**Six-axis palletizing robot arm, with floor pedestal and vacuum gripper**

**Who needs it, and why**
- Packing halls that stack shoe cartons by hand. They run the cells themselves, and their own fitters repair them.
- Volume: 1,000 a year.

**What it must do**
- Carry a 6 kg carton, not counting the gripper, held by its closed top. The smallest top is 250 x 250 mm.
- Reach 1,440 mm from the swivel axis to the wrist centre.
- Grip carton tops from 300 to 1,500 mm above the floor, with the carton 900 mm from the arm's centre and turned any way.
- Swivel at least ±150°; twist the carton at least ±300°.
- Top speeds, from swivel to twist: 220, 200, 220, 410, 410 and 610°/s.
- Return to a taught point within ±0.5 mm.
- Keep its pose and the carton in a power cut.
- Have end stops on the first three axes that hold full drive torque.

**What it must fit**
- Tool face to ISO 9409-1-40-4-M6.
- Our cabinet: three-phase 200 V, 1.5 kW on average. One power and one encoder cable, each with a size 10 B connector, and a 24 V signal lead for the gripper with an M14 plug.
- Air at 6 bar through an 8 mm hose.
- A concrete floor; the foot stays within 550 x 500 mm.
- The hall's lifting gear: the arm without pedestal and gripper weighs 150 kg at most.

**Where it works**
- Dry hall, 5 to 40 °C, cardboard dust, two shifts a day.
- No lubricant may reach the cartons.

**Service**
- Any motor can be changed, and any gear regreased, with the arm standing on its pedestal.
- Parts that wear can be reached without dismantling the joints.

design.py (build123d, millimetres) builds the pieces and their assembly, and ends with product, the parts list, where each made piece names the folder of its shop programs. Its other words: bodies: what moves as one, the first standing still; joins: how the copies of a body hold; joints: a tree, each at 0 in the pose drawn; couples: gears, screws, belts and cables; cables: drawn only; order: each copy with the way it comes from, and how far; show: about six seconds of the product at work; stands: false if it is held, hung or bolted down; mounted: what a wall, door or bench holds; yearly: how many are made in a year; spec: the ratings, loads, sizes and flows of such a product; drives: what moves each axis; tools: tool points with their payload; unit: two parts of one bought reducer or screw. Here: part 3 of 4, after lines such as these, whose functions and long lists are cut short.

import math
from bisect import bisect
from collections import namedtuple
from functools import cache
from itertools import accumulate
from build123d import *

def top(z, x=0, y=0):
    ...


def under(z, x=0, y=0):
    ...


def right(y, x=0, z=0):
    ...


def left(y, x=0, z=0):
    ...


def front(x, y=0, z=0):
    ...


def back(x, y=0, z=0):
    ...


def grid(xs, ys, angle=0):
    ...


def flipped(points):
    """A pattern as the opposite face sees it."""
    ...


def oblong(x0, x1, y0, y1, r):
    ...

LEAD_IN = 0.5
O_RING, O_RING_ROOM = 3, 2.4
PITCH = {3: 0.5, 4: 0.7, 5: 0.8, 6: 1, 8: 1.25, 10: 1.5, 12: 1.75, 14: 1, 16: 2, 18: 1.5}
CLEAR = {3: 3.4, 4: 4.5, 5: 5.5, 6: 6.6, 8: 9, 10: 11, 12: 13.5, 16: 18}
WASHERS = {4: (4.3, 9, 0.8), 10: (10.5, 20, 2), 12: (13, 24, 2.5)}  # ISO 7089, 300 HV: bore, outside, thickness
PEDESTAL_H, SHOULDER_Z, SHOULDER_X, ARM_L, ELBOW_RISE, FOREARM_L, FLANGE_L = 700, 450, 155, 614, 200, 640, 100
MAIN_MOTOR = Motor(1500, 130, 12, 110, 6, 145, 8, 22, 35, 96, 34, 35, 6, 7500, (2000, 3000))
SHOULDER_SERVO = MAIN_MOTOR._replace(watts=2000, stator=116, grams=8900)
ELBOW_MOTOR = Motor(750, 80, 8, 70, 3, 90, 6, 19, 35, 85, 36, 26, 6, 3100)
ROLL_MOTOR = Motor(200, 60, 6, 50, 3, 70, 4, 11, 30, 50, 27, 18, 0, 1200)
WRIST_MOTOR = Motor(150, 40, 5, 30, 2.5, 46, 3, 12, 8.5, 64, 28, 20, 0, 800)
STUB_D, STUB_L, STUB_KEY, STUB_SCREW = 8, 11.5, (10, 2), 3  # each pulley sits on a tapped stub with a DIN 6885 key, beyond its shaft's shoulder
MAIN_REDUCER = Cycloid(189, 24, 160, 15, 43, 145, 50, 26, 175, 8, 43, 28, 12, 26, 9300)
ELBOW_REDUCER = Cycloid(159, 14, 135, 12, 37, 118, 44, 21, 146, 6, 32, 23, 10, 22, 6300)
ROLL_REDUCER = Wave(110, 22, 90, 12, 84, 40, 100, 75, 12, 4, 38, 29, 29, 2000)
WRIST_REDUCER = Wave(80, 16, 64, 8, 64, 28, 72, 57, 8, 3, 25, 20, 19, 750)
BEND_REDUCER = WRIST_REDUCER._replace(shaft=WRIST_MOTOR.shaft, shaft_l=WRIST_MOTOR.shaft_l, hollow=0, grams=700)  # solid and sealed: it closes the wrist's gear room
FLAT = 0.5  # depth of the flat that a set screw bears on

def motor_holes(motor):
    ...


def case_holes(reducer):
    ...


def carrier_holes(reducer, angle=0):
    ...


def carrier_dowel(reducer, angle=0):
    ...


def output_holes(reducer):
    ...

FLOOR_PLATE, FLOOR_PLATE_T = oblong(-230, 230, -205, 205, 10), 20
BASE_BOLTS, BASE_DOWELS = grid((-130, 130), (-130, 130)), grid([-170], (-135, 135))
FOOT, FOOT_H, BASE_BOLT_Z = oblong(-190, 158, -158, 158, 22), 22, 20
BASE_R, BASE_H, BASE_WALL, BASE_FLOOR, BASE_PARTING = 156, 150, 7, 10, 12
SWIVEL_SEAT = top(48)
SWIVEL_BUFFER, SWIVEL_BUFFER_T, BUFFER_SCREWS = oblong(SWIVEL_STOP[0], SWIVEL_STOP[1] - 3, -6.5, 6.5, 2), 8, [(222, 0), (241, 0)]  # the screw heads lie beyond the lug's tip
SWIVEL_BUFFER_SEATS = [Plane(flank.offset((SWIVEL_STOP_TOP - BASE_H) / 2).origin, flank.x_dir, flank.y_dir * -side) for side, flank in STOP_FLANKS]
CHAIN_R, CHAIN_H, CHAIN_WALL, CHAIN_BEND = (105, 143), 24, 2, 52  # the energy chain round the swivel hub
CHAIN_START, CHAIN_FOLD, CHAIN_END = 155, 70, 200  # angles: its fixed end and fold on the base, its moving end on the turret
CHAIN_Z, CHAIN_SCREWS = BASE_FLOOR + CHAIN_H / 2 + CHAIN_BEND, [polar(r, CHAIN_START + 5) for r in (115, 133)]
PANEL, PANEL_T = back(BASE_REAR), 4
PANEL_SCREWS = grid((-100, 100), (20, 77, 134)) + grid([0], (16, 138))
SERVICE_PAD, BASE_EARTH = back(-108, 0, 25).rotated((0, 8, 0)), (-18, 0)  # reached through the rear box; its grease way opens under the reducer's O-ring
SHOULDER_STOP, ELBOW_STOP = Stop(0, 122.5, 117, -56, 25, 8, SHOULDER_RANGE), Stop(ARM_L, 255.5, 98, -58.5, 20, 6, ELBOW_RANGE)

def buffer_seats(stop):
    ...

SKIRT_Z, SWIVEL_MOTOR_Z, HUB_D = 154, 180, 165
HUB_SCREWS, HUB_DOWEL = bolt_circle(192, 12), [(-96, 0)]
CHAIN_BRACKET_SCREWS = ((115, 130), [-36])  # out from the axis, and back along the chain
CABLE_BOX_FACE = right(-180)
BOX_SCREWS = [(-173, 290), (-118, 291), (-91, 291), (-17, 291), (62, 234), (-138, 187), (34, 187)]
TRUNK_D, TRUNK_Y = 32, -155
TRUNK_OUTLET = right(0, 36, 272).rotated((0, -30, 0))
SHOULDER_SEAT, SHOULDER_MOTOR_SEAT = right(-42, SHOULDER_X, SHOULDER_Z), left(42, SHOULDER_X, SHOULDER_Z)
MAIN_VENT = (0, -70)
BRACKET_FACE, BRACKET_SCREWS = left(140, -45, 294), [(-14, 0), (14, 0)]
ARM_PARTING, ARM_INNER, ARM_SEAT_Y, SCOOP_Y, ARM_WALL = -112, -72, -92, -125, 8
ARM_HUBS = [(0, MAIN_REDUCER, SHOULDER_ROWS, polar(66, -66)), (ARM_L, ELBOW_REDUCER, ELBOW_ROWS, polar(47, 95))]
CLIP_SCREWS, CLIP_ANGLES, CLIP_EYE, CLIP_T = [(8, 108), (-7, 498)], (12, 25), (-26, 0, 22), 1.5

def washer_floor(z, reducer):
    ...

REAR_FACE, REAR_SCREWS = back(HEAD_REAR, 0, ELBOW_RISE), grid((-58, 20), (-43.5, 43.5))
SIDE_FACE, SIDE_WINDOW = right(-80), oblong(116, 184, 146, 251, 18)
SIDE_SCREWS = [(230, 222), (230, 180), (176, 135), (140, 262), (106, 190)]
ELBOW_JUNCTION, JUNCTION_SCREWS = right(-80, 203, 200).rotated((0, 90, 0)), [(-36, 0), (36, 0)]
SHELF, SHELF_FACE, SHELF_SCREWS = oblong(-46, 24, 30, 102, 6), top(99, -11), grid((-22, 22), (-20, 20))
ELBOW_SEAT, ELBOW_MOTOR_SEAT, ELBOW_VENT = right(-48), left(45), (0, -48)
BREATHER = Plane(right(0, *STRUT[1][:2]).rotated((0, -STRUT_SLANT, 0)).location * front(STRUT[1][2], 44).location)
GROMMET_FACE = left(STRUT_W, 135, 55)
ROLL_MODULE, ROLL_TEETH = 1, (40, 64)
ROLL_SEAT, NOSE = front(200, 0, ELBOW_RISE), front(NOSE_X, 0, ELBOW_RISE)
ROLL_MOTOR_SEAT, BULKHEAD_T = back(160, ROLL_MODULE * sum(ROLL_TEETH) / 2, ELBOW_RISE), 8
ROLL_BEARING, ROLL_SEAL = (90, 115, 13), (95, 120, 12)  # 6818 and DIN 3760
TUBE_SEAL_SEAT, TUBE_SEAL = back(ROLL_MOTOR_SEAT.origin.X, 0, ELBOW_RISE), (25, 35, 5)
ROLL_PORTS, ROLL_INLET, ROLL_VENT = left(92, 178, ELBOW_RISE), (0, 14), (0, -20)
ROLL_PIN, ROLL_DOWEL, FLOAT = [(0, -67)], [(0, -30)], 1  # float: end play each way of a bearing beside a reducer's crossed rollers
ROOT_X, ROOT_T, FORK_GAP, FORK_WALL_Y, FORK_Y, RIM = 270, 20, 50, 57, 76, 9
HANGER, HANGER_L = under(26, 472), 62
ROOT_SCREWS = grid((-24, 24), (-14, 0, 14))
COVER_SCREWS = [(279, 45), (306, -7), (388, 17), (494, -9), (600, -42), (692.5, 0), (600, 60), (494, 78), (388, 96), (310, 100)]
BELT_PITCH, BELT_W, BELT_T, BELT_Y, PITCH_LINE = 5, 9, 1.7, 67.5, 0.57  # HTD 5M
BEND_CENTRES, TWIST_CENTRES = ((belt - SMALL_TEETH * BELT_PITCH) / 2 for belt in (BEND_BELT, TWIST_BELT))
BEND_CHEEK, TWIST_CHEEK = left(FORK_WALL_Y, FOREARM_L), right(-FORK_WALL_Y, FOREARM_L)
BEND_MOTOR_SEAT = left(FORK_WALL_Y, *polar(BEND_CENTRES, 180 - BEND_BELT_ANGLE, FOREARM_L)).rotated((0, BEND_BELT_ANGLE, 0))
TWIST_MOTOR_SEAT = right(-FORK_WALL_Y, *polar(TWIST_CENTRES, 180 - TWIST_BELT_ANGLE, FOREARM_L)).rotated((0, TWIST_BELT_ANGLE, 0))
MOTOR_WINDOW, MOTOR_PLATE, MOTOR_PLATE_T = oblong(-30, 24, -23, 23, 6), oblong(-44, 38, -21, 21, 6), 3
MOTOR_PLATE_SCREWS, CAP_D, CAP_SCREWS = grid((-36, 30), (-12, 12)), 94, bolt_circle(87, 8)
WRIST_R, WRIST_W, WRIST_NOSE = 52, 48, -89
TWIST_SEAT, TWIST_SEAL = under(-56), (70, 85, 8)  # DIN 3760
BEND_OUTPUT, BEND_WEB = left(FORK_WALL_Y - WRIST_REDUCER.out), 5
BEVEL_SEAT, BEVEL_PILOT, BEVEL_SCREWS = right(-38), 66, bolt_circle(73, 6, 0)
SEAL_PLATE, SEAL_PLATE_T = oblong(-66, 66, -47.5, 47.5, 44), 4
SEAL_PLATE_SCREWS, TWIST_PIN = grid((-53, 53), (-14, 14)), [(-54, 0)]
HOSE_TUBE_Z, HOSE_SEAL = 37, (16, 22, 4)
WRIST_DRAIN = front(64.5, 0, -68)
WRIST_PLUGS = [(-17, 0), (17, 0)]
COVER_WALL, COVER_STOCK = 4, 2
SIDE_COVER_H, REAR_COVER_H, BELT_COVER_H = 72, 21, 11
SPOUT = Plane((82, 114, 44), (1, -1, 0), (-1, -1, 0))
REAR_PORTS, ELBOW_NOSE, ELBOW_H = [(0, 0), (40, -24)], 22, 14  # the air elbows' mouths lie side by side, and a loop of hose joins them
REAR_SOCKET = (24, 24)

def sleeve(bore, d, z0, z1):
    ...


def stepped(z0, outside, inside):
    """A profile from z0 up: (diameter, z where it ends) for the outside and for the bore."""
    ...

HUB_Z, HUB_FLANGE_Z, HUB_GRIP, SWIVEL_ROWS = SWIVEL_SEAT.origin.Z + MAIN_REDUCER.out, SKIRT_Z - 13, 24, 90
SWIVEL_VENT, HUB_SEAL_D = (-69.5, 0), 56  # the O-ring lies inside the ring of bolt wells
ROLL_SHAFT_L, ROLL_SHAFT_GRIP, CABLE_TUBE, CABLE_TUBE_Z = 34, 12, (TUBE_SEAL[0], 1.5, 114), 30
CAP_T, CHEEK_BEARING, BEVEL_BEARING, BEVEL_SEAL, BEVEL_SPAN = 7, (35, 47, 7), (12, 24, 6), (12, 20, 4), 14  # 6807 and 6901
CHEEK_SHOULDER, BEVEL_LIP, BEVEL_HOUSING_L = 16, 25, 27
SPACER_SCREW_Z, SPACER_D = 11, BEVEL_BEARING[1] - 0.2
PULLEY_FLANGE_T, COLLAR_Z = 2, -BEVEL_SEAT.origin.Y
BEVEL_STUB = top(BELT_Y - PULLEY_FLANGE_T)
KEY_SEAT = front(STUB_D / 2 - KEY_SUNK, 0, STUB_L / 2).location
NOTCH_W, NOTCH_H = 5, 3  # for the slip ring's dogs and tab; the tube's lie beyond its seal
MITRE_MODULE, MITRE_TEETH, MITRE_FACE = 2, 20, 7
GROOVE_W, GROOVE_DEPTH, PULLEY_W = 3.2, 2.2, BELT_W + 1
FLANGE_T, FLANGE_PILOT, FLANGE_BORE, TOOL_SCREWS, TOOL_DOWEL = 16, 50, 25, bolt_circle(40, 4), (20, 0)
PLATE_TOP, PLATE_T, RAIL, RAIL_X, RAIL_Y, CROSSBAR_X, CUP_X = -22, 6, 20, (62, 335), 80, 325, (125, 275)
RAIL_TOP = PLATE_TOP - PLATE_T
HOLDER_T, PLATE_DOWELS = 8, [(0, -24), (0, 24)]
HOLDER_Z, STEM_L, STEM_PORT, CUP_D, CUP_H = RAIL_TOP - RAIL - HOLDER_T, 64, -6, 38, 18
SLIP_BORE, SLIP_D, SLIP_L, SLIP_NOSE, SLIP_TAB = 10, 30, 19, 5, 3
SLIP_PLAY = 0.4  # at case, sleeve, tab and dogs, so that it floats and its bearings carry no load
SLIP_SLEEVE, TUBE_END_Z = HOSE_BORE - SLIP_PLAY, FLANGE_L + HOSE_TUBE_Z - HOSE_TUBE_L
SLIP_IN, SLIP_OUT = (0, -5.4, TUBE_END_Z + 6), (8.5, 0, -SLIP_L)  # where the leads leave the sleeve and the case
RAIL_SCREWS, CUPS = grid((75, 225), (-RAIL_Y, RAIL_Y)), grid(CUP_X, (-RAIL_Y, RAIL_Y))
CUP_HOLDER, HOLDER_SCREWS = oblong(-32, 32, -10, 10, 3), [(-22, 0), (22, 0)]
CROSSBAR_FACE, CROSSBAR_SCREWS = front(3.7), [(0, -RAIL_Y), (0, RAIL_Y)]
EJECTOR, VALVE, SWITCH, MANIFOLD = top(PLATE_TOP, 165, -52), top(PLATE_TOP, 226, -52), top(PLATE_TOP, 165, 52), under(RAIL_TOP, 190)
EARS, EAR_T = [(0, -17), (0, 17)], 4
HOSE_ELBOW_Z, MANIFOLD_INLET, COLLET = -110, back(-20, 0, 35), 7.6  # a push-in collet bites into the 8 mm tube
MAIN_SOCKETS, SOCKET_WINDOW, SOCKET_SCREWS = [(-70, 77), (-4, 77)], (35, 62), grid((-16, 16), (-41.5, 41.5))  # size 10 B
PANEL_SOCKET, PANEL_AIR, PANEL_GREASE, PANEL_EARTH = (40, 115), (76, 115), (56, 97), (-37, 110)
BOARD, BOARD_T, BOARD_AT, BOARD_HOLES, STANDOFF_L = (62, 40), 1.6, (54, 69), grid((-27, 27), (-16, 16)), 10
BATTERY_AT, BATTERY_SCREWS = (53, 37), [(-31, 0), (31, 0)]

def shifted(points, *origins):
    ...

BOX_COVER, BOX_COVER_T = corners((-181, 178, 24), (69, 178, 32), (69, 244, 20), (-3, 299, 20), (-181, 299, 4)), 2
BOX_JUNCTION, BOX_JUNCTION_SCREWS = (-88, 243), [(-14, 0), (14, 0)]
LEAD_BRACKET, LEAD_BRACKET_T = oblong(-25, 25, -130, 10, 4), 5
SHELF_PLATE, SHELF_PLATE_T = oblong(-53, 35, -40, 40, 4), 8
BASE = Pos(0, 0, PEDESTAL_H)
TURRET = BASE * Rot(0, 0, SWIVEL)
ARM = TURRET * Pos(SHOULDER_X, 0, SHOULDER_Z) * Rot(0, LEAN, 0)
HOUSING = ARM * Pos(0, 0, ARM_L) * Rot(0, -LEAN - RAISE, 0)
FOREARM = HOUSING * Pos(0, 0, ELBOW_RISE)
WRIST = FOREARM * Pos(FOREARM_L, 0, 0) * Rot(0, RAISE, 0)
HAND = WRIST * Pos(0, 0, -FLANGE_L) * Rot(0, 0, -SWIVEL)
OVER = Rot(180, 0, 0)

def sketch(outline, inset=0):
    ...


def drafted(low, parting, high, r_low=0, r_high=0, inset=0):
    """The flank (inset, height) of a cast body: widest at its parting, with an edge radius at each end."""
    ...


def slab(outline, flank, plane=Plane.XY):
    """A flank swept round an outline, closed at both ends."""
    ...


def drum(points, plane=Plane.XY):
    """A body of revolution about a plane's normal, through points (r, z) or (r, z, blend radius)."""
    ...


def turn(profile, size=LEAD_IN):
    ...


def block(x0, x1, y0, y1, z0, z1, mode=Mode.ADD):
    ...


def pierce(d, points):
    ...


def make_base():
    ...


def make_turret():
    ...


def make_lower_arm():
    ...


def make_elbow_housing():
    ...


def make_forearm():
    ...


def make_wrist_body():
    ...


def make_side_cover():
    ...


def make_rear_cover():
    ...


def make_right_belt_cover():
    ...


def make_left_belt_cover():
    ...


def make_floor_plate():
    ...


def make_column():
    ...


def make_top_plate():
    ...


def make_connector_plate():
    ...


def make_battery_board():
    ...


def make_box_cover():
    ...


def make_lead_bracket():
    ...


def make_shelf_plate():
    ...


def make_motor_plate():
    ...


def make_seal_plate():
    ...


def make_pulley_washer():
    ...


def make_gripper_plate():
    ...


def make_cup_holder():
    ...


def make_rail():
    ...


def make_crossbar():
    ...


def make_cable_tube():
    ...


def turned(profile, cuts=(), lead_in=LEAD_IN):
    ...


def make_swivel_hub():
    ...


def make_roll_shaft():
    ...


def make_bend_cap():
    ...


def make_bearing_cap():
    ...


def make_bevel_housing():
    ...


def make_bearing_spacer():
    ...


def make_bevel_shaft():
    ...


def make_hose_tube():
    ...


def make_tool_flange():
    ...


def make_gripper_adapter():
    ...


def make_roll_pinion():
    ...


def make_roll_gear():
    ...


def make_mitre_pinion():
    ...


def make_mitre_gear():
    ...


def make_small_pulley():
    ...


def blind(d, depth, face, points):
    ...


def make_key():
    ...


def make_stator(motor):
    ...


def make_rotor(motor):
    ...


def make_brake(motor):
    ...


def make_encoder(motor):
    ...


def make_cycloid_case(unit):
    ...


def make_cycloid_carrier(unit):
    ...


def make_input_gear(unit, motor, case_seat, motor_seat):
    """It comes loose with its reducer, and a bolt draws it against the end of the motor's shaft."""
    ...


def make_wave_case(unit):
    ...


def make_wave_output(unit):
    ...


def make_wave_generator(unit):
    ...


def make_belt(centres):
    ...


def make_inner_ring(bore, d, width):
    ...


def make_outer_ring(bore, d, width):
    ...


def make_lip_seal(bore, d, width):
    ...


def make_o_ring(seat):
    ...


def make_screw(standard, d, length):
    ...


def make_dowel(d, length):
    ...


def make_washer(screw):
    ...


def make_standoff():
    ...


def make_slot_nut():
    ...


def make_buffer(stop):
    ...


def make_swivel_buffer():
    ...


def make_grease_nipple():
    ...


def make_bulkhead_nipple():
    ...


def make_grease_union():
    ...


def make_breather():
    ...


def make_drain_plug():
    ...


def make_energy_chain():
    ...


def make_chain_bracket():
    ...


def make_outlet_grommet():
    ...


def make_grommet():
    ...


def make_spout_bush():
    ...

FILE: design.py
def slip_tracks(play=0):
    # The sleeve, from below: a journal, the pack of rings and a journal. Brushes and balls are left out
    return [(SLIP_SLEEVE + 2 * play, 5 - SLIP_L - play), (SLIP_SLEEVE + 4 + 2 * play, play - 1), (SLIP_SLEEVE + 2 * play, SLIP_NOSE if play else SLIP_IN[2])]


def make_slip_ring_case():
    half = (NOTCH_W - SLIP_PLAY) / 2
    with BuildPart() as case:
        turn(stepped(-SLIP_L, [(SLIP_D, -SLIP_PLAY), (FLANGE_BORE - 1, SLIP_NOSE)], slip_tracks(0.05)))
        block(-SLIP_D / 2 - SLIP_TAB, 1 - SLIP_D / 2, -half, half, SLIP_PLAY - NOTCH_H, -SLIP_PLAY)
    return case.part


def make_slip_ring_sleeve():
    half, reach = (NOTCH_W - SLIP_PLAY) / 2, HOSE_SEAL[0] / 2
    with BuildPart() as rotor:
        block(-reach, reach, -half, half, SLIP_NOSE + SLIP_PLAY, TUBE_END_Z + NOTCH_H - 2 * SLIP_PLAY)
        chamfer(rotor.edges().filter_by(Axis.X).group_by(Axis.Z)[-1], LEAD_IN)
        pierce(SLIP_BORE + 1, [(0, 0)])
        turn(stepped(SLIP_PLAY - SLIP_L, slip_tracks(), [(SLIP_BORE, SLIP_IN[2])]))
    return rotor.part


def make_plate_bush():
    end = -SLIP_L - RAIL_TOP - 0.5
    return turned(stepped(-2, [(FLANGE_BORE + 3, 0), (FLANGE_BORE + 0.4, PLATE_T), (FLANGE_BORE - 0.2, end)], [(FLANGE_BORE - 4, end)]))


def make_hose_hanger():
    with BuildPart() as hanger:
        turn(stepped(-6, [(5, 0), (9, HANGER_L - 9)], [(0, HANGER_L - 9)]))
        add(drum(sleeve(16, 23, -5, 5), front(0, 0, HANGER_L)))
    return hanger.part


def make_trunk_clip():
    with BuildPart() as clip:
        block(-10, 8, -7, 7, 0, CLIP_T)
        block(-10, CLIP_T - 10, -7, 7, 0, CLIP_EYE[2])
        add(drum(sleeve(TRUNK_D + 0.6, TRUNK_D + 4, -7, 7), right(0, CLIP_EYE[0], CLIP_EYE[2])))
        add(drum(sleeve(0, TRUNK_D + 0.6, -8, 8), right(0, CLIP_EYE[0], CLIP_EYE[2])), mode=Mode.SUBTRACT)
        pierce(CLEAR[6], [(0, 0)])
    return clip.part


def make_main_socket():
    with BuildPart() as housing:
        extrude(sketch(oblong(-21.5, 21.5, -46.5, 46.5, 4)), 4)
        extrude(sketch(oblong(-17, 17, -34, 34, 5)), 22)
        extrude(sketch(oblong(-17, 17, -28.5, 28.5, 2)), -16)
        for side, y in grid((1, -1), (-22, 22)):  # the latches on their pivots
            add(drum(sleeve(0, 7, *sorted((16 * side, 24 * side))), front(0, y, 14)))
            extrude(front(20.3 * side, y) * sketch([(0, 14, 6), (y / 3, 32, 8)]), 7.7, (side, 0, 0))
        pierce(CLEAR[4], SOCKET_SCREWS)
    return housing.part


def make_main_plug():
    with BuildPart() as plug:
        add(slab(oblong(-20, 20, -37, 37, 8), drafted(22, 22, 48, 0, 5)))
        turn(sleeve(0, 30, 46, 58))
    return plug.part


def make_user_socket():
    return turned(stepped(-10, [(14, 0), (20, 4), (16, 10)], [(0, 10)]))


def make_lock_nut():
    with BuildPart() as nut:
        with BuildSketch():
            RegularPolygon(17 / 2, 6, major_radius=False)
            Circle(14 / 2, mode=Mode.SUBTRACT)
        extrude(amount=4)
    return nut.part


def make_earth_lug():
    with BuildPart() as lug:
        extrude(sketch([(0, 0, 4.5), (12, 0, 2.5)]), 2)
        pierce(CLEAR[4], [(0, 0)])
    return lug.part


def make_user_plug():
    return turned(stepped(10, [(19, 18), (13, 22)], [(0, 22)]))


def make_air_elbow():
    with BuildPart() as elbow:
        turn(stepped(-8, [(14, 0), (19, 5), (16, 22)], [(6, 17), (0, 22)]))
        add(drum(sleeve(0, 13, 0, ELBOW_NOSE), front(0, 0, ELBOW_H)))
        add(drum(stepped(0, [(6, ELBOW_NOSE - 15), (8, ELBOW_NOSE)], [(0, ELBOW_NOSE)]), front(0, 0, ELBOW_H)), mode=Mode.SUBTRACT)
        blind(6, 25, top(17), [(0, 0)])
    return elbow.part


def make_hose_elbow():
    with BuildPart() as elbow:
        turn(stepped(-8, [(15, 8), (13, 9), (15, 22)], [(0, 22)]))  # the upper collet turns on ball bearings, so the hose isn't twisted; drawn as one
        add(drum(sleeve(0, 14, 0, 26), front(0)))
        add([drum(stepped(-3, [(6, 10), (8, 22)], [(0, 22)])), drum(stepped(0, [(5, 14), (COLLET, 26)], [(0, 26)]), front(0))], mode=Mode.SUBTRACT)
    return elbow.part


def make_air_tube():
    inlet = MANIFOLD.from_local_coords(MANIFOLD_INLET.origin)
    with BuildPart() as hose:
        with BuildLine(Plane.XZ):
            FilletPolyline((14, HOSE_ELBOW_Z), (38, HOSE_ELBOW_Z), (inlet.X - 12, inlet.Z), (inlet.X + 12, inlet.Z), radius=50)
        with BuildSketch(front(14, 0, HOSE_ELBOW_Z)):
            Circle(8 / 2)
            Circle(5 / 2, mode=Mode.SUBTRACT)
        sweep()
    return hose.part


def eared(length, width, height, screws, screw):
    """A unit in a small housing, with an ear for each screw."""
    with BuildPart() as unit:
        add(slab(oblong(-length / 2, length / 2, -width / 2, width / 2, 3), [(0, 0), (0, height, 1), (1.5, height)]))
        extrude(sketch([(*at, screw + 1.5) for at in screws]), EAR_T)
        pierce(CLEAR[screw], screws)
    return unit.part


def make_battery():
    return eared(50, 18, 18, BATTERY_SCREWS, 4)


def make_elbow_junction():
    return eared(58, 20, 62, JUNCTION_SCREWS, 5)


def make_box_junction():
    with BuildPart() as junction:
        extrude(sketch(oblong(-46, 46, -28, 28, 4)), -45)
        blind(5, 12, top(0), BOX_JUNCTION_SCREWS)
    return junction.part


def make_ejector():
    with BuildPart() as ejector:
        add(eared(58, 20, 20, EARS, 4))
        add(drum(sleeve(0, 15, 28, 50), back(0, 0, 10)))  # filter and silencer
    return ejector.part


def make_valve():
    return eared(30, 22, 25, EARS, 4)


def make_vacuum_switch():
    return eared(30, 22, 20, EARS, 4)


def make_manifold():
    with BuildPart() as manifold:
        add(eared(40, 24, 42, EARS, 4))
        blind(COLLET, 12, MANIFOLD_INLET, [(0, 0)])
    return manifold.part


def make_cup_stem():
    with BuildPart() as stem:
        turn(stepped(-STEM_L - 8, [(11.5, -STEM_L - 5), (9, -STEM_L), (11, -34), (14, 0), (8, HOLDER_T)], [(0, HOLDER_T)]))
        for z, height, flats in ((-STEM_L, 8, 13), (-34, 7, 16), (-12, 12, 16)):
            with BuildSketch(top(z)):
                RegularPolygon(flats / 2, 6, major_radius=False)
            extrude(amount=height)
        blind(4, STEM_L + STEM_PORT + 11, under(-STEM_L - 8), [(0, 0)])
        add(drum(sleeve(0, 8, 3, 15), left(0, 0, STEM_PORT)))
        add(drum(sleeve(0, 3, 0, 15), left(0, 0, STEM_PORT)), mode=Mode.SUBTRACT)
    return stem.part


def make_suction_cup():
    with BuildPart() as cup:
        add(drum([(4.35, 0), (4.35, -5), (5.75, -5), (5.75, -12), (CUP_D / 2 - 2, -CUP_H), (CUP_D / 2, -CUP_H), (CUP_D / 2, 1 - CUP_H), (10, -11), (8.5, 0)]))
    return cup.part


# ---------------------------------------------------------------- Where the pieces sit

def on(link, face, z=0, turn=0):
    return link * face.location * Pos(0, 0, z) * Rot(0, 0, turn)


def spread(place, points, z=0):
    return [place * Pos(x, y, z) for x, y in points]


def at(place, *point):
    return [round(v, 3) for v in (place * Pos(*point)).position]


def way(place, *direction):
    return [round(v, 6) for v in ((place * Pos(*direction)).position - place.position).normalized()]


SWIVEL_CASE, SWIVEL_MOTOR = on(BASE, SWIVEL_SEAT), on(TURRET, top(SWIVEL_MOTOR_Z))
SHOULDER_CASE, SHOULDER_MOTOR = on(TURRET, SHOULDER_SEAT), on(TURRET, SHOULDER_MOTOR_SEAT)
SHOULDER_CARRIER, ELBOW_CARRIER = (on(ARM, right(ARM_SEAT_Y, 0, z), -reducer.out, rows) for z, reducer, rows, _ in ARM_HUBS)
ELBOW_CASE, ELBOW_DRIVE = on(HOUSING, ELBOW_SEAT), on(HOUSING, ELBOW_MOTOR_SEAT, turn=180)
ROLL_CASE, ROLL_DRIVE = on(HOUSING, ROLL_SEAT), on(HOUSING, ROLL_MOTOR_SEAT, turn=180)
ROLL_INPUT = ROLL_CASE * Rot(0, 0, 180 / ROLL_TEETH[1])
ROLL_GEAR_AT, ROLL_PINION_AT = ROLL_INPUT * Pos(0, 0, -ROLL_REDUCER.shaft_l), ROLL_DRIVE * OVER * Pos(0, 0, BULKHEAD_T + 3)
ROLL_OUTPUT = ROLL_CASE * Pos(0, 0, ROLL_REDUCER.out)
BEND_SIDE, TWIST_SIDE = on(FOREARM, BEND_CHEEK), on(FOREARM, TWIST_CHEEK)
BEND_CASE, BEND_CARRIER = BEND_SIDE * OVER, on(WRIST, right(FORK_WALL_Y))
BEND_PLATE, TWIST_PLATE = on(FOREARM, BEND_MOTOR_SEAT), on(FOREARM, TWIST_MOTOR_SEAT)
BEND_DRIVE, TWIST_DRIVE = BEND_PLATE * OVER, TWIST_PLATE * OVER
BEVEL_AXIS, BEVEL_CARTRIDGE = on(WRIST, right(0), turn=180 / MITRE_TEETH), on(WRIST, BEVEL_SEAT)
BELT_LINE = Pos(0, 0, BELT_Y - FORK_WALL_Y)
SMALL_PULLEYS = [BEND_PLATE * BELT_LINE, TWIST_PLATE * BELT_LINE, BEVEL_AXIS * Pos(0, 0, BELT_Y), BEND_SIDE * BELT_LINE]
BEVEL_BEARINGS = [BEVEL_CARTRIDGE * Pos(0, 0, z) for z in (BEVEL_SPAN, -BEVEL_BEARING[2])]
TWIST_CASE, TWIST_AXIS, TOOL = on(WRIST, TWIST_SEAT), on(WRIST, under(0)), on(HAND, under(FLANGE_T))
PANEL_AT, BOX_AT, SIDE_AT, REAR_AT = on(BASE, PANEL), on(TURRET, CABLE_BOX_FACE), on(HOUSING, SIDE_FACE), on(HOUSING, REAR_FACE)
RIGHT_COVER_AT, LEFT_COVER_AT = on(FOREARM, right(-FORK_Y)), on(FOREARM, left(FORK_Y))
BOARD_PLACE, BATTERY_PLACE = PANEL_AT * Pos(*BOARD_AT, PANEL_T - STANDOFF_L) * OVER, PANEL_AT * Pos(*BATTERY_AT) * OVER
SOCKETS = spread(PANEL_AT, MAIN_SOCKETS, PANEL_T)
USER_SOCKETS = [PANEL_AT * Pos(*PANEL_SOCKET, PANEL_T), REAR_AT * Pos(*REAR_SOCKET, REAR_COVER_H - 0.5)]
JUMPER_ANGLE = math.degrees(math.atan2(REAR_PORTS[1][1], REAR_PORTS[1][0])) - 90
AIR_ELBOWS = [PANEL_AT * Pos(*PANEL_AIR, PANEL_T) * Rot(0, 0, -90),
              *(place * Rot(0, 0, JUMPER_ANGLE) for place in spread(REAR_AT, REAR_PORTS, REAR_COVER_H - 0.5))]
JUMPER_R = math.dist(*REAR_PORTS) / 2
LOCK_NUTS = [place * OVER for place in spread(PANEL_AT, [PANEL_SOCKET, PANEL_AIR]) + spread(REAR_AT, [REAR_SOCKET, *REAR_PORTS], REAR_COVER_H - COVER_WALL)]
EARTH_LUGS = [on(BASE, SERVICE_PAD) * Pos(*BASE_EARTH) * Rot(0, 0, 90), PANEL_AT * Pos(*PANEL_EARTH) * OVER * Rot(0, 0, 90)]
SWIVEL_CARRIER = on(TURRET, SWIVEL_SEAT, turn=SWIVEL_ROWS)
CARRIERS = [(SWIVEL_CARRIER, MAIN_REDUCER), (SHOULDER_CARRIER, MAIN_REDUCER), (ELBOW_CARRIER, ELBOW_REDUCER)]
SWIVEL_WASHERS = spread(TURRET, carrier_holes(MAIN_REDUCER, SWIVEL_ROWS), HUB_Z + HUB_GRIP)
SHOULDER_WASHERS, ELBOW_WASHERS = (spread(on(ARM, washer_floor(z, reducer)), carrier_holes(reducer, rows)) for z, reducer, rows, _ in ARM_HUBS)
CLIPS = [on(ARM, right(SCOOP_Y, *screw), turn=angle) for screw, angle in zip(CLIP_SCREWS, CLIP_ANGLES)]
CROSSBAR_AT = HAND * Plane((CROSSBAR_X, 0, RAIL_TOP + RAIL / 2), (0, 0, 1), (0, 1, 0)).location
STEMS = [HAND * Pos(x, y, HOLDER_Z) * Rot(0, 0, 180 * (y > 0)) for x, y in CUPS]
RAIL_WASHERS, HOLDER_WASHERS = spread(HAND, RAIL_SCREWS, PLATE_TOP), spread(on(HAND, under(HOLDER_Z)), shifted(HOLDER_SCREWS, *CUPS))
SLOT_NUTS = sorted([*spread(HAND, RAIL_SCREWS + grid([CROSSBAR_X], (-RAIL_Y, RAIL_Y)), RAIL_TOP),
                    *spread(on(HAND, under(RAIL_TOP - RAIL)), shifted(HOLDER_SCREWS, *CUPS))], key=lambda place: round(place.position.X))


def on_flat(place, z, shaft, length):
    return [place * front(shaft / 2 - FLAT + length, 0, z).location]


def on_washers(spots, screw):
    return [place * Pos(0, 0, WASHERS[screw][2]) for place in spots]


def on_pulley(k):
    return [SMALL_PULLEYS[k] * Pos(0, 0, PULLEY_W + PULLEY_FLANGE_T)]


# Screws by their job: standard, thread, length, the body that carries them, and their places.
# All go in with thread locker, and grease plugs with thread sealant; carrier faces and covers are bedded on liquid gasket
# Carrier bolts are class 12.9, tightened to 48 kN (M12) and 32 kN (M10): 155 MPa under the washers, and friction for 2100 and 1060 N m.
CAP, BUTTON, GRUB = "ISO4762", "ISO7380", "ISO4026"
SCREWS = {
    "Base bolt": (CAP, 16, 45, "base", spread(BASE, BASE_BOLTS, BASE_BOLT_Z)),
    "Panel screw": (BUTTON, 5, 10, "base", spread(PANEL_AT, PANEL_SCREWS, PANEL_T)),
    "Socket screw": (BUTTON, 4, 8, "base", spread(PANEL_AT, shifted(SOCKET_SCREWS, *MAIN_SOCKETS), PANEL_T + 4)),
    "Board screw": (CAP, 3, 8, "base", spread(BOARD_PLACE, BOARD_HOLES, BOARD_T)),
    "Battery screw": (BUTTON, 4, 8, "base", spread(BATTERY_PLACE, BATTERY_SCREWS, EAR_T)),
    "Base earth screw": (CAP, 4, 8, "base", [EARTH_LUGS[0] * Pos(0, 0, 2)]),
    "Plate earth screw": (CAP, 4, 6, "base", [EARTH_LUGS[1] * Pos(0, 0, 2)]),
    "Swivel case screw": (CAP, 8, 40, "base", spread(SWIVEL_CASE, case_holes(MAIN_REDUCER), MAIN_REDUCER.flange)),
    "Buffer screw": (BUTTON, 4, 14, "base", [place for seat in SWIVEL_BUFFER_SEATS for place in spread(on(BASE, seat), BUFFER_SCREWS, SWIVEL_BUFFER_T)]),
    "Chain screw": (BUTTON, 5, 10, "base", spread(BASE, CHAIN_SCREWS, BASE_FLOOR + CHAIN_WALL)),
    "Chain bracket screw": (CAP, 5, 12, "turret", spread(on(TURRET, under(SKIRT_Z - 3)), flipped(grid(*CHAIN_BRACKET_SCREWS, CHAIN_END)))),
    "Swivel draw bolt": (CAP, 8, 140, "swivel rotor", [on(TURRET, SWIVEL_SEAT, -MAIN_REDUCER.rear) * OVER]),
    "Shoulder draw bolt": (CAP, 8, 50, "shoulder rotor", [SHOULDER_CASE * Pos(0, 0, 1 - MAIN_REDUCER.pilot_h)]),
    "Elbow draw bolt": (CAP, 6, 60, "elbow rotor", [ELBOW_CASE * Pos(0, 0, 1 - ELBOW_REDUCER.pilot_h)]),
    "Hub screw": (CAP, 8, 25, "turret", spread(on(TURRET, under(HUB_FLANGE_Z)), HUB_SCREWS)),
    "Swivel carrier bolt": (CAP, 12, 45, "turret", on_washers(SWIVEL_WASHERS, 12)),
    "Swivel motor screw": (CAP, 8, 25, "turret", spread(SWIVEL_MOTOR, motor_holes(MAIN_MOTOR), MAIN_MOTOR.flange)),
    "Swivel grease plug": (GRUB, 8, 8, "turret", spread(SWIVEL_MOTOR, [SWIVEL_VENT])),
    "Shoulder case screw": (CAP, 8, 40, "turret", spread(SHOULDER_CASE, case_holes(MAIN_REDUCER), MAIN_REDUCER.flange)),
    "Shoulder motor screw": (CAP, 8, 25, "turret", spread(SHOULDER_MOTOR, motor_holes(MAIN_MOTOR), MAIN_MOTOR.flange)),
    "Shoulder vent plug": (GRUB, 8, 8, "turret", spread(SHOULDER_MOTOR, [MAIN_VENT])),
    "Box screw": (BUTTON, 5, 10, "turret", spread(BOX_AT, BOX_SCREWS, BOX_COVER_T)),
    "Box junction screw": (BUTTON, 5, 10, "turret", spread(BOX_AT, shifted(BOX_JUNCTION_SCREWS, BOX_JUNCTION), BOX_COVER_T)),
    "Bracket screw": (BUTTON, 5, 12, "turret", spread(on(TURRET, BRACKET_FACE), BRACKET_SCREWS, LEAD_BRACKET_T)),
    "Shoulder carrier bolt": (CAP, 12, 40, "lower arm", on_washers(SHOULDER_WASHERS, 12)),
    "Elbow carrier bolt": (CAP, 10, 40, "lower arm", on_washers(ELBOW_WASHERS, 10)),
    "Clip screw": (BUTTON, 6, 12, "lower arm", [clip * Pos(0, 0, CLIP_T) for clip in CLIPS]),
    "Elbow case screw": (CAP, 6, 25, "elbow housing", spread(ELBOW_CASE, case_holes(ELBOW_REDUCER), ELBOW_REDUCER.flange)),
    "Elbow motor screw": (CAP, 6, 18, "elbow housing", spread(ELBOW_DRIVE, motor_holes(ELBOW_MOTOR), ELBOW_MOTOR.flange)),
    "Elbow vent plug": (GRUB, 8, 8, "elbow housing", spread(on(HOUSING, ELBOW_MOTOR_SEAT), [ELBOW_VENT])),
    "Roll case screw": (CAP, 4, 30, "elbow housing", spread(ROLL_CASE, case_holes(ROLL_REDUCER), ROLL_REDUCER.flange)),
    "Roll motor screw": (CAP, 4, 14, "elbow housing", spread(ROLL_DRIVE, motor_holes(ROLL_MOTOR), ROLL_MOTOR.flange)),
    "Roll vent plug": (GRUB, 8, 8, "elbow housing", spread(on(HOUSING, ROLL_PORTS), [ROLL_VENT])),
    "Elbow junction screw": (CAP, 5, 12, "elbow housing", spread(on(HOUSING, ELBOW_JUNCTION), JUNCTION_SCREWS, EAR_T)),
    "Side cover screw": (CAP, 5, 40, "elbow housing", spread(SIDE_AT, SIDE_SCREWS, 32)),
    "Rear cover screw": (CAP, 4, 20, "elbow housing", spread(REAR_AT, REAR_SCREWS, 14)),
    "Shelf screw": (BUTTON, 6, 18, "elbow housing", spread(on(HOUSING, SHELF_FACE), SHELF_SCREWS, SHELF_PLATE_T)),
    "Roll pinion screw": (GRUB, 4, 6, "roll rotor", on_flat(ROLL_PINION_AT, -3.75, ROLL_MOTOR.shaft, 6)),
    "Roll gear screw": (GRUB, 4, 6, "roll input", on_flat(ROLL_GEAR_AT, 12, ROLL_REDUCER.shaft, 6)),
    "Roll shaft screw": (CAP, 4, 20, "forearm", spread(ROLL_OUTPUT, output_holes(ROLL_REDUCER), ROLL_SHAFT_GRIP)),
    "Root screw": (CAP, 6, 25, "forearm", spread(on(FOREARM, front(ROOT_X + ROOT_T)), ROOT_SCREWS)),
    "Bend case screw": (CAP, 3, 22, "forearm", spread(BEND_CASE, case_holes(WRIST_REDUCER), WRIST_REDUCER.flange)),
    "Bend cap screw": (CAP, 3, 12, "forearm", spread(BEND_SIDE, CAP_SCREWS, CAP_T)),
    "Bearing cap screw": (CAP, 3, 12, "forearm", spread(TWIST_SIDE, CAP_SCREWS, CAP_T)),
    "Bend motor screw": (CAP, 3, 8, "forearm", spread(BEND_DRIVE, motor_holes(WRIST_MOTOR), WRIST_MOTOR.flange)),
    "Twist motor screw": (CAP, 3, 8, "forearm", spread(TWIST_DRIVE, motor_holes(WRIST_MOTOR), WRIST_MOTOR.flange)),
    "Bend plate screw": (CAP, 4, 10, "forearm", spread(BEND_PLATE, MOTOR_PLATE_SCREWS, MOTOR_PLATE_T)),
    "Twist plate screw": (CAP, 4, 10, "forearm", spread(TWIST_PLATE, MOTOR_PLATE_SCREWS, MOTOR_PLATE_T)),
    "Right cover screw": (BUTTON, 4, 10, "forearm", spread(RIGHT_COVER_AT, COVER_SCREWS, 4)),
    "Left cover screw": (BUTTON, 4, 10, "forearm", spread(LEFT_COVER_AT, flipped(COVER_SCREWS), 4)),
    "Bend motor pulley screw": (BUTTON, STUB_SCREW, 8, "bend rotor", on_pulley(0)),
    "Twist motor pulley screw": (BUTTON, STUB_SCREW, 8, "twist rotor", on_pulley(1)),
    "Bevel pulley screw": (BUTTON, STUB_SCREW, 8, "bevel shaft", on_pulley(2)),
    "Bend pulley screw": (BUTTON, STUB_SCREW, 8, "bend input", on_pulley(3)),
    "Mitre pinion screw": (GRUB, 4, 6, "bevel shaft", on_flat(BEVEL_AXIS, 27, BEVEL_BEARING[0], 6)),
    "Mitre gear screw": (GRUB, 4, 5, "twist input", on_flat(TWIST_AXIS, 42, WRIST_REDUCER.shaft, 5)),
    "Spacer screw": (GRUB, 4, 6, "wrist", [on(BEVEL_CARTRIDGE, front(SPACER_D / 2, 0, SPACER_SCREW_Z), 6)]),
    "Wrist grease plug": (GRUB, 6, 6, "wrist", spread(WRIST, WRIST_PLUGS, HOSE_TUBE_Z)),
    "Wrist drain screw": (BUTTON, 6, 8, "wrist", [on(WRIST, WRIST_DRAIN)]),

    "Bend output screw": (CAP, 3, 12, "wrist", spread(BEND_CARRIER, output_holes(WRIST_REDUCER), WRIST_REDUCER.out + BEND_WEB)),
    "Bevel housing screw": (CAP, 3, 12, "wrist", spread(BEVEL_CARTRIDGE, BEVEL_SCREWS, 6)),
    "Twist case screw": (CAP, 3, 22, "wrist", spread(TWIST_CASE, case_holes(WRIST_REDUCER), WRIST_REDUCER.flange)),
    "Seal plate screw": (BUTTON, 4, 10, "wrist", spread(on(WRIST, under(WRIST_NOSE)), SEAL_PLATE_SCREWS, SEAL_PLATE_T)),
    "Flange screw": (CAP, 3, 12, "hand", spread(TOOL, output_holes(WRIST_REDUCER), 5)),
    "Tool screw": (CAP, 6, 35, "hand", spread(on(HAND, under(RAIL_TOP)), TOOL_SCREWS)),
    "Rail screw": (CAP, 4, 12, "hand", on_washers(RAIL_WASHERS, 4)),
    "Crossbar screw": (CAP, 4, 18, "hand", spread(on(CROSSBAR_AT, CROSSBAR_FACE), CROSSBAR_SCREWS)),
    "Holder screw": (CAP, 4, 14, "hand", on_washers(HOLDER_WASHERS, 4)),
    "Unit screw": (CAP, 4, 10, "hand", [place for unit in (EJECTOR, VALVE, SWITCH) for place in spread(on(HAND, unit), EARS, EAR_T)]),
    "Manifold screw": (CAP, 4, 10, "hand", spread(on(HAND, MANIFOLD), EARS, EAR_T)),
}


def screws(name):
    return [place * make_screw(*SCREWS[name][:3]) for place in SCREWS[name][4]]


def each(spots, piece):
    return [place * piece for place in spots]


if __name__ == "__main__":
    assembly = Compound(children=[
        Location() * make_floor_plate(),  # Floor plate-1
        Pos(0, 0, FLOOR_PLATE_T) * make_column(),  # Column-1
        BASE * make_top_plate(),  # Top plate-1
        *each(spread(BASE, BASE_DOWELS, -14), make_dowel(12, 40)),  # Base dowel
        BASE * make_base(),  # Base-1
        PANEL_AT * make_connector_plate(),  # Connector plate-1
        *each(SOCKETS, make_main_socket()),  # Main socket
        *each(SOCKETS, make_main_plug()),  # Main plug
        *each(USER_SOCKETS, make_user_socket()),  # User socket
        *each(USER_SOCKETS, make_user_plug()),  # User plug
        *each(AIR_ELBOWS, make_air_elbow()),  # Air elbow
        *each(LOCK_NUTS, make_lock_nut()),  # Lock nut
        *each(EARTH_LUGS, make_earth_lug()),  # Earth lug
        *each(spread(BOARD_PLACE, BOARD_HOLES, -STANDOFF_L), make_standoff()),  # Standoff
        BOARD_PLACE * make_battery_board(),  # Battery board-1
        BATTERY_PLACE * make_battery(),  # Battery-1
        PANEL_AT * Pos(*PANEL_GREASE, PANEL_T) * make_bulkhead_nipple(),  # Bulkhead nipple-1
        on(BASE, SERVICE_PAD) * make_grease_union(),  # Grease union-1
        on(BASE, under(1)) * make_drain_plug(),  # Drain plug-1
        *each([on(BASE, seat) for seat in SWIVEL_BUFFER_SEATS], make_swivel_buffer()),  # Swivel buffer
        *each([on(ARM, seat) for seat in buffer_seats(SHOULDER_STOP)], make_buffer(SHOULDER_STOP)),  # Shoulder buffer
        *each([on(ARM, seat) for seat in buffer_seats(ELBOW_STOP)], make_buffer(ELBOW_STOP)),  # Elbow buffer
        on(BASE, top(CHAIN_Z), turn=CHAIN_FOLD) * make_energy_chain(),  # Energy chain-1
        on(TURRET, top(SKIRT_Z), turn=CHAIN_END) * make_chain_bracket(),  # Chain bracket-1
        *each([case * Pos(0, 0, -MAIN_REDUCER.pilot_h - O_RING_ROOM / 2) for case in (SWIVEL_CASE, SHOULDER_CASE)], make_o_ring(MAIN_REDUCER.pilot)),  # Main case O-ring
        SWIVEL_CASE * make_cycloid_case(MAIN_REDUCER),  # Swivel reducer case-1
        SWIVEL_CARRIER * make_cycloid_carrier(MAIN_REDUCER),  # Swivel reducer carrier-1
        SWIVEL_MOTOR * make_input_gear(MAIN_REDUCER, MAIN_MOTOR, SWIVEL_SEAT, top(SWIVEL_MOTOR_Z)),  # Swivel input gear-1
        TURRET * make_swivel_hub(),  # Swivel hub-1
        *each([spread(place, carrier_dowel(unit), unit.out - 8)[0] for place, unit in CARRIERS], make_dowel(8, 16)),  # Carrier dowel
        *each(spread(TURRET, HUB_DOWEL, SKIRT_Z - 8), make_dowel(8, 16)),  # Hub dowel
        *each(SWIVEL_WASHERS, make_washer(12)),  # Swivel washer
        *each(SHOULDER_WASHERS, make_washer(12)),  # Shoulder washer
        *each(ELBOW_WASHERS, make_washer(10)),  # Elbow washer
        TURRET * make_turret(),  # Turret-1
        SWIVEL_MOTOR * make_stator(MAIN_MOTOR),  # Main stator-1
        SWIVEL_MOTOR * make_rotor(MAIN_MOTOR),  # Main rotor-1
        SWIVEL_MOTOR * make_brake(MAIN_MOTOR),  # Main brake-1
        SWIVEL_MOTOR * make_encoder(MAIN_MOTOR),  # Main encoder-1
        SHOULDER_MOTOR * make_stator(SHOULDER_SERVO),  # Shoulder stator-1
        SHOULDER_MOTOR * make_rotor(SHOULDER_SERVO),  # Shoulder rotor-1
        SHOULDER_MOTOR * make_brake(SHOULDER_SERVO),  # Shoulder brake-1
        SHOULDER_MOTOR * make_encoder(SHOULDER_SERVO),  # Shoulder encoder-1
        BOX_AT * make_box_cover(),  # Box cover-1
        on(TURRET, TRUNK_OUTLET) * make_outlet_grommet(),  # Outlet grommet-1
        BOX_AT * Pos(*BOX_JUNCTION) * make_box_junction(),  # Box junction-1
        on(TURRET, BRACKET_FACE) * make_lead_bracket(),  # Lead bracket-1
        SHOULDER_MOTOR * Pos(0, 0, -MAIN_MOTOR.pilot_h - O_RING_ROOM / 2) * make_o_ring(MAIN_MOTOR.pilot),  # Shoulder motor O-ring-1
        SWIVEL_MOTOR * Pos(0, 0, -MAIN_MOTOR.pilot_h - O_RING_ROOM / 2) * make_o_ring(HUB_SEAL_D),  # Swivel motor O-ring-1
        SHOULDER_CASE * make_cycloid_case(MAIN_REDUCER),  # Shoulder reducer case-1
        SHOULDER_CARRIER * make_cycloid_carrier(MAIN_REDUCER),  # Shoulder reducer carrier-1
        SHOULDER_MOTOR * make_input_gear(MAIN_REDUCER, MAIN_MOTOR, SHOULDER_SEAT, SHOULDER_MOTOR_SEAT),  # Shoulder input gear-1
        ARM * make_lower_arm(),  # Lower arm-1
        *each([on(ARM, right(SCOOP_Y + 1, 0, z)) * Pos(*port) for z, _, _, port in ARM_HUBS] + spread(on(HOUSING, ROLL_PORTS), [ROLL_INLET]), make_grease_nipple()),  # Grease nipple
        *each(CLIPS, make_trunk_clip()),  # Trunk clip
        ELBOW_CASE * Pos(0, 0, -ELBOW_REDUCER.pilot_h - O_RING_ROOM / 2) * make_o_ring(ELBOW_REDUCER.pilot),  # Elbow case O-ring-1
        ELBOW_CASE * make_cycloid_case(ELBOW_REDUCER),  # Elbow reducer case-1
        ELBOW_CARRIER * make_cycloid_carrier(ELBOW_REDUCER),  # Elbow reducer carrier-1
        ELBOW_DRIVE * make_input_gear(ELBOW_REDUCER, ELBOW_MOTOR, ELBOW_SEAT, ELBOW_MOTOR_SEAT),  # Elbow input gear-1
        HOUSING * make_elbow_housing(),  # Elbow housing-1
        ELBOW_DRIVE * Pos(0, 0, -ELBOW_MOTOR.pilot_h - O_RING_ROOM / 2) * make_o_ring(ELBOW_MOTOR.pilot),  # Elbow motor O-ring-1
        ELBOW_DRIVE * make_stator(ELBOW_MOTOR),  # Elbow stator-1
        ELBOW_DRIVE * make_rotor(ELBOW_MOTOR),  # Elbow rotor-1
        ELBOW_DRIVE * make_brake(ELBOW_MOTOR),  # Elbow brake-1
        ELBOW_DRIVE * make_encoder(ELBOW_MOTOR),  # Elbow encoder-1
        on(HOUSING, GROMMET_FACE) * make_grommet(),  # Grommet-1
        on(HOUSING, BREATHER) * make_breather(),  # Breather-1
        on(HOUSING, ELBOW_JUNCTION) * make_elbow_junction(),  # Elbow junction-1
        SIDE_AT * make_side_cover(),  # Side cover-1
        on(SIDE_AT, SPOUT) * make_spout_bush(),  # Spout bush-1
        REAR_AT * make_rear_cover(),  # Rear cover-1
        on(HOUSING, SHELF_FACE) * make_shelf_plate(),  # Shelf plate-1
        on(HOUSING, TUBE_SEAL_SEAT, -TUBE_SEAL[2]) * make_lip_seal(*TUBE_SEAL),  # Tube seal-1
        ROLL_DRIVE * Pos(0, 0, -ROLL_MOTOR.pilot_h - O_RING_ROOM / 2) * make_o_ring(ROLL_MOTOR.pilot),  # Roll motor O-ring-1
        ROLL_DRIVE * make_stator(ROLL_MOTOR),  # Roll stator-1
        ROLL_DRIVE * make_rotor(ROLL_MOTOR),  # Roll rotor-1
        ROLL_DRIVE * make_brake(ROLL_MOTOR),  # Roll brake-1
        ROLL_DRIVE * make_encoder(ROLL_MOTOR),  # Roll encoder-1
        ROLL_PINION_AT * make_roll_pinion(),  # Roll pinion-1
        ROLL_GEAR_AT * make_roll_gear(),  # Roll gear-1
        ROLL_CASE * make_wave_case(ROLL_REDUCER),  # Roll reducer case-1
        ROLL_CASE * make_wave_output(ROLL_REDUCER),  # Roll reducer output-1
        ROLL_INPUT * make_wave_generator(ROLL_REDUCER),  # Roll wave generator-1
        ROLL_OUTPUT * make_roll_shaft(),  # Roll shaft-1
        ROLL_OUTPUT * Pos(0, 0, 2) * make_inner_ring(*ROLL_BEARING),  # Roll bearing inner-1
        ROLL_OUTPUT * Pos(0, 0, 2) * make_outer_ring(*ROLL_BEARING),  # Roll bearing outer-1
        on(HOUSING, NOSE, -ROLL_SEAL[2]) * make_lip_seal(*ROLL_SEAL),  # Roll seal-1
        ROLL_OUTPUT * Pos(0, 0, CABLE_TUBE_Z) * make_cable_tube(),  # Cable tube-1
        *each(spread(ROLL_OUTPUT, ROLL_DOWEL, ROLL_SHAFT_L - 6), make_dowel(6, 12)),  # Roll dowel
        FOREARM * make_forearm(),  # Forearm-1
        on(FOREARM, HANGER) * make_hose_hanger(),  # Hose hanger-1
        *each([BEND_PLATE, TWIST_PLATE], make_motor_plate()),  # Motor plate
        *each([BEND_DRIVE, TWIST_DRIVE], make_stator(WRIST_MOTOR)),  # Wrist stator
        *each([BEND_DRIVE, TWIST_DRIVE], make_rotor(WRIST_MOTOR)),  # Wrist rotor
        *each([BEND_DRIVE, TWIST_DRIVE], make_brake(WRIST_MOTOR)),  # Wrist brake
        *each([BEND_DRIVE, TWIST_DRIVE], make_encoder(WRIST_MOTOR)),  # Wrist encoder
        *each(SMALL_PULLEYS, make_small_pulley()),  # Small pulley
        *each([pulley * Pos(0, 0, PULLEY_W) for pulley in SMALL_PULLEYS], make_pulley_washer()),  # Pulley washer
        BEND_PLATE * BELT_LINE * Pos(0, 0, 0.5) * make_belt(BEND_CENTRES),  # Bend belt-1
        TWIST_PLATE * BELT_LINE * Pos(0, 0, 0.5) * make_belt(TWIST_CENTRES),  # Twist belt-1
        RIGHT_COVER_AT * make_right_belt_cover(),  # Right belt cover-1
        LEFT_COVER_AT * make_left_belt_cover(),  # Left belt cover-1
        BEND_SIDE * make_bend_cap(),  # Bend cap-1
        BEND_CASE * make_wave_case(BEND_REDUCER),  # Bend reducer case-1
        BEND_CARRIER * make_wave_output(BEND_REDUCER),  # Bend reducer output-1
        BEND_CASE * make_wave_generator(BEND_REDUCER),  # Bend wave generator-1
        TWIST_CASE * make_wave_case(WRIST_REDUCER),  # Wrist reducer case-1
        TOOL * Pos(0, 0, -WRIST_REDUCER.out) * make_wave_output(WRIST_REDUCER),  # Wrist reducer output-1
        TWIST_CASE * make_wave_generator(WRIST_REDUCER),  # Wrist wave generator-1
        WRIST * make_wrist_body(),  # Wrist body-1
        TWIST_SIDE * make_bearing_cap(),  # Bearing cap-1
        TWIST_SIDE * Pos(0, 0, -3) * make_inner_ring(*CHEEK_BEARING),  # Cheek bearing inner-1
        TWIST_SIDE * Pos(0, 0, -3) * make_outer_ring(*CHEEK_BEARING),  # Cheek bearing outer-1
        BEVEL_CARTRIDGE * make_bevel_housing(),  # Bevel housing-1
        *each(BEVEL_BEARINGS, make_inner_ring(*BEVEL_BEARING)),  # Bevel bearing inner
        *each(BEVEL_BEARINGS, make_outer_ring(*BEVEL_BEARING)),  # Bevel bearing outer
        BEVEL_CARTRIDGE * make_bearing_spacer(),  # Bearing spacer-1
        BEVEL_AXIS * make_bevel_shaft(),  # Bevel shaft-1
        on(BEVEL_AXIS, BEVEL_STUB) * KEY_SEAT * make_key(),  # Key-1
        BEVEL_CARTRIDGE * Pos(0, 0, BEVEL_LIP - BEVEL_SEAL[2]) * make_lip_seal(*BEVEL_SEAL),  # Bevel seal-1
        BEVEL_AXIS * make_mitre_pinion(),  # Mitre pinion-1
        TWIST_AXIS * make_mitre_gear(),  # Mitre gear-1
        on(WRIST, top(HOSE_TUBE_Z)) * make_hose_tube(),  # Hose tube-1
        on(WRIST, under(WRIST_NOSE), -TWIST_SEAL[2]) * make_lip_seal(*TWIST_SEAL),  # Twist seal-1
        on(WRIST, under(WRIST_NOSE)) * make_seal_plate(),  # Seal plate-1
        TOOL * make_tool_flange(),  # Tool flange-1
        TOOL * Pos(0, 0, 2) * make_lip_seal(*HOSE_SEAL),  # Flange seal-1
        HAND * make_slip_ring_case(),  # Slip ring case-1
        on(WRIST, top(-FLANGE_L)) * make_slip_ring_sleeve(),  # Slip ring sleeve-1
        HAND * Pos(*TOOL_DOWEL, -5) * make_dowel(6, 12),  # Tool dowel-1
        HAND * make_gripper_adapter(),  # Gripper adapter-1
        *each(spread(HAND, PLATE_DOWELS, PLATE_TOP - 6), make_dowel(6, 12)),  # Plate dowel
        on(HAND, top(RAIL_TOP)) * make_gripper_plate(),  # Gripper plate-1
        on(HAND, top(RAIL_TOP)) * make_plate_bush(),  # Plate bush-1
        *each([on(HAND, front(sum(RAIL_X) / 2, y, RAIL_TOP - RAIL / 2)) for y in (-RAIL_Y, RAIL_Y)], make_rail()),  # Rail
        CROSSBAR_AT * make_crossbar(),  # Crossbar-1
        *each(SLOT_NUTS, make_slot_nut()),  # Slot nut
        *each(spread(HAND, CUPS, HOLDER_Z), make_cup_holder()),  # Cup holder
        *each(RAIL_WASHERS, make_washer(4)),  # Rail washer
        *each(HOLDER_WASHERS, make_washer(4)),  # Holder washer
        *each(STEMS, make_cup_stem()),  # Cup stem
        *each([stem * Pos(0, 0, -STEM_L) for stem in STEMS], make_suction_cup()),  # Suction cup
        on(HAND, EJECTOR) * make_ejector(),  # Ejector-1
        on(HAND, VALVE) * make_valve(),  # Valve-1
        on(HAND, SWITCH) * make_vacuum_switch(),  # Vacuum switch-1
        on(HAND, MANIFOLD) * make_manifold(),  # Manifold-1
        HAND * make_air_tube(),  # Air tube-1
        on(HAND, top(HOSE_ELBOW_Z)) * make_hose_elbow(),  # Hose elbow-1
        *screws("Base bolt"),  # Base bolt
        *screws("Panel screw"),  # Panel screw
        *screws("Socket screw"),  # Socket screw
        *screws("Board screw"),  # Board screw
        *screws("Battery screw"),  # Battery screw
        *screws("Base earth screw"),  # Base earth screw
        *screws("Plate earth screw"),  # Plate earth screw
        *screws("Swivel case screw"),  # Swivel case screw
        *screws("Buffer screw"),  # Buffer screw
        *screws("Chain screw"),  # Chain screw
        *screws("Chain bracket screw"),  # Chain bracket screw
        *screws("Swivel draw bolt"),  # Swivel draw bolt
        *screws("Shoulder draw bolt"),  # Shoulder draw bolt
        *screws("Elbow draw bolt"),  # Elbow draw bolt
        *screws("Hub screw"),  # Hub screw
        *screws("Swivel carrier bolt"),  # Swivel carrier bolt
        *screws("Swivel motor screw"),  # Swivel motor screw
        *screws("Swivel grease plug"),  # Swivel grease plug
        *screws("Shoulder case screw"),  # Shoulder case screw
        *screws("Shoulder motor screw"),  # Shoulder motor screw
        *screws("Shoulder vent plug"),  # Shoulder vent plug
        *screws("Box screw"),  # Box screw
        *screws("Box junction screw"),  # Box junction screw
        *screws("Bracket screw"),  # Bracket screw
        *screws("Shoulder carrier bolt"),  # Shoulder carrier bolt
        *screws("Elbow carrier bolt"),  # Elbow carrier bolt
        *screws("Clip screw"),  # Clip screw
        *screws("Elbow case screw"),  # Elbow case screw
        *screws("Elbow motor screw"),  # Elbow motor screw
        *screws("Elbow vent plug"),  # Elbow vent plug
        *screws("Roll case screw"),  # Roll case screw
        *screws("Roll motor screw"),  # Roll motor screw
        *screws("Roll vent plug"),  # Roll vent plug
        *screws("Elbow junction screw"),  # Elbow junction screw
        *screws("Side cover screw"),  # Side cover screw
        *screws("Rear cover screw"),  # Rear cover screw
        *screws("Shelf screw"),  # Shelf screw
        *screws("Roll pinion screw"),  # Roll pinion screw
        *screws("Roll gear screw"),  # Roll gear screw
        *screws("Roll shaft screw"),  # Roll shaft screw
        *screws("Root screw"),  # Root screw
        *screws("Bend case screw"),  # Bend case screw
        *screws("Bend cap screw"),  # Bend cap screw
        *screws("Bearing cap screw"),  # Bearing cap screw
        *screws("Bend motor screw"),  # Bend motor screw
        *screws("Twist motor screw"),  # Twist motor screw
        *screws("Bend plate screw"),  # Bend plate screw
        *screws("Twist plate screw"),  # Twist plate screw
        *screws("Right cover screw"),  # Right cover screw
        *screws("Left cover screw"),  # Left cover screw
        *screws("Bend motor pulley screw"),  # Bend motor pulley screw
        *screws("Twist motor pulley screw"),  # Twist motor pulley screw
        *screws("Bevel pulley screw"),  # Bevel pulley screw
        *screws("Bend pulley screw"),  # Bend pulley screw
        *screws("Mitre pinion screw"),  # Mitre pinion screw
        *screws("Mitre gear screw"),  # Mitre gear screw
        *screws("Spacer screw"),  # Spacer screw
        *screws("Wrist grease plug"),  # Wrist grease plug
        *screws("Wrist drain screw"),  # Wrist drain screw
        *screws("Bend output screw"),  # Bend output screw
        *screws("Bevel housing screw"),  # Bevel housing screw
        *screws("Twist case screw"),  # Twist case screw
        *screws("Seal plate screw"),  # Seal plate screw
        *screws("Flange screw"),  # Flange screw
        *screws("Tool screw"),  # Tool screw
        *screws("Rail screw"),  # Rail screw
        *screws("Crossbar screw"),  # Crossbar screw
        *screws("Holder screw"),  # Holder screw
        *screws("Unit screw"),  # Unit screw
        *screws("Manifold screw"),  # Manifold screw
    ])


# ---------------------------------------------------------------- The product

def ones(*names):
    return [f"{name}-1" for name in names]


def many(name, count):
    return [f"{name}-{k + 1}" for k in range(count)]


def made(material, finish, *names):
    return {name: {"folder": name.lower().replace(" ", "_"), "material": material, "finish": finish} for name in names}


def thread(d, z0, z1, points=((0, 0),), male=False):
    return [{"male": male, "d": d, "pitch": PITCH[d], "from": [x, y, z0], "to": [x, y, z1]} for x, y in points]


def bought(name, material, finish, grams, threads=()):
    return {"bought": name, "material": material, "finish": finish, "grams": round(grams, 1), **({"threads": threads} if threads else {})}


def stub_thread(unit):
    return thread(STUB_SCREW, -unit.shaft_l - STUB_L, 8 - unit.shaft_l - STUB_L)


def servo_pieces(size, motor):
    name = f"AC servo motor 200 V {motor.watts} W at {motor.rpm[0]} rpm, {motor.rpm[1]} rpm at most, {motor.square} square, with oil seal, 24 V holding brake and absolute encoder"
    tapped = stub_thread(motor) if motor is WRIST_MOTOR else thread(motor.screw, -motor.shaft_l, 20 - motor.shaft_l) if motor.key else ()
    return {f"{size} {part}": bought(name, "steel", finish, share * motor.grams, tapped if part == "rotor" else ())
            for part, finish, share in (("stator", "black paint", 0.57), ("rotor", "steel", 0.2), ("brake", "black paint", 0.19), ("encoder", "black plastic", 0.04))}


def cycloid_pieces(joint, unit, size, ratio, gear_grams):
    name = f"two-stage cycloidal reducer size {size}, ratio {ratio}, with main bearings, oil seal and input gear"
    return {f"{joint} reducer case": bought(name, "steel", "blackened steel", 0.32 * unit.grams),
            f"{joint} reducer carrier": bought(name, "steel", "steel", 0.68 * unit.grams - gear_grams, thread(unit.bolt, unit.out, unit.out - 2 * unit.bolt, carrier_holes(unit))),
            f"{joint} input gear": bought(name, "steel", "steel", gear_grams)}


def wave_pieces(joint, unit, size, ratio):
    name = f"{'hollow' if unit.hollow else 'sealed input-shaft'} strain wave reducer size {size}, ratio {ratio}, with crossed-roller bearing"
    return {f"{joint} reducer case": bought(name, "steel", "steel", 0.42 * unit.grams),
            f"{joint} reducer output": bought(name, "steel", "steel", 0.42 * unit.grams, thread(unit.screw, unit.out, unit.out - 2 * unit.screw - 3, output_holes(unit))),
            f"{joint} wave generator": bought(name, "steel", "steel", 0.16 * unit.grams, () if unit.hollow else stub_thread(unit))}


def servo(size, k=1, parts=("stator", "brake", "encoder")):
    return [f"{size} {part}-{k}" for part in parts]


def whole_servo(size, k=1):
    return servo(size, k, ("stator", "rotor", "brake", "encoder"))


def cycloid(joint):
    return ones(f"{joint} reducer case", f"{joint} reducer carrier")


def wave(joint):
    return ones(f"{joint} reducer case", f"{joint} reducer output", f"{joint} wave generator")


def bearing(name, k=1):
    return [f"{name} bearing inner-{k}", f"{name} bearing outer-{k}"]


def hinge(name, parent, child, place, axis=(0, 0, 1), limits=None, pose=0):
    return {"name": name, "type": "hinge", "on": parent, "moves": child, "at": at(place, 0, 0, 0), "axis": way(place, *axis),
            **({"range": [end - pose for end in limits]} if limits else {})}


def put(copies, place=None, travel=0, direction=(0, 0, 1)):
    """A step of assembly: the copies come along the place's z, or from the other side if travel is negative."""
    step = {"put": [copies] if isinstance(copies, str) else copies}
    return {**step, "from": way(place, *(travel * v for v in direction)), "travel": abs(travel)} if travel else step


def fasten(name, clear=15):
    _, _, length, _, spots = SCREWS[name]
    return put(many(name, len(spots)), spots[0], length + clear)


def group(name, steps, place, travel, direction=(0, 0, 1)):
    return [{"group": name, "steps": steps}, put("@" + name, place, travel, direction)]


def dowelled(joint, k, case, travel):
    """A cycloidal reducer comes with its dowel pressed in on the bench, where an anvil backs the carrier."""
    return group(f"{joint.lower()} reducer", [put(cycloid(joint)), put(f"Carrier dowel-{k}", case, 30)], case, travel)


def via(body_name, place, *stations):
    """Points of a cable, each (x, y, z) with the way that it heads there."""
    return [[body_name, at(place, *station[:3]), way(place, *station[3:])] for station in stations]


def cable(d, finish, *stretches):
    return {"d": d, "finish": finish, "through": [station for stretch in stretches for station in stretch]}


def into(body_name, place, tip):
    return via(body_name, place, (*tip, 1, 0, 0))
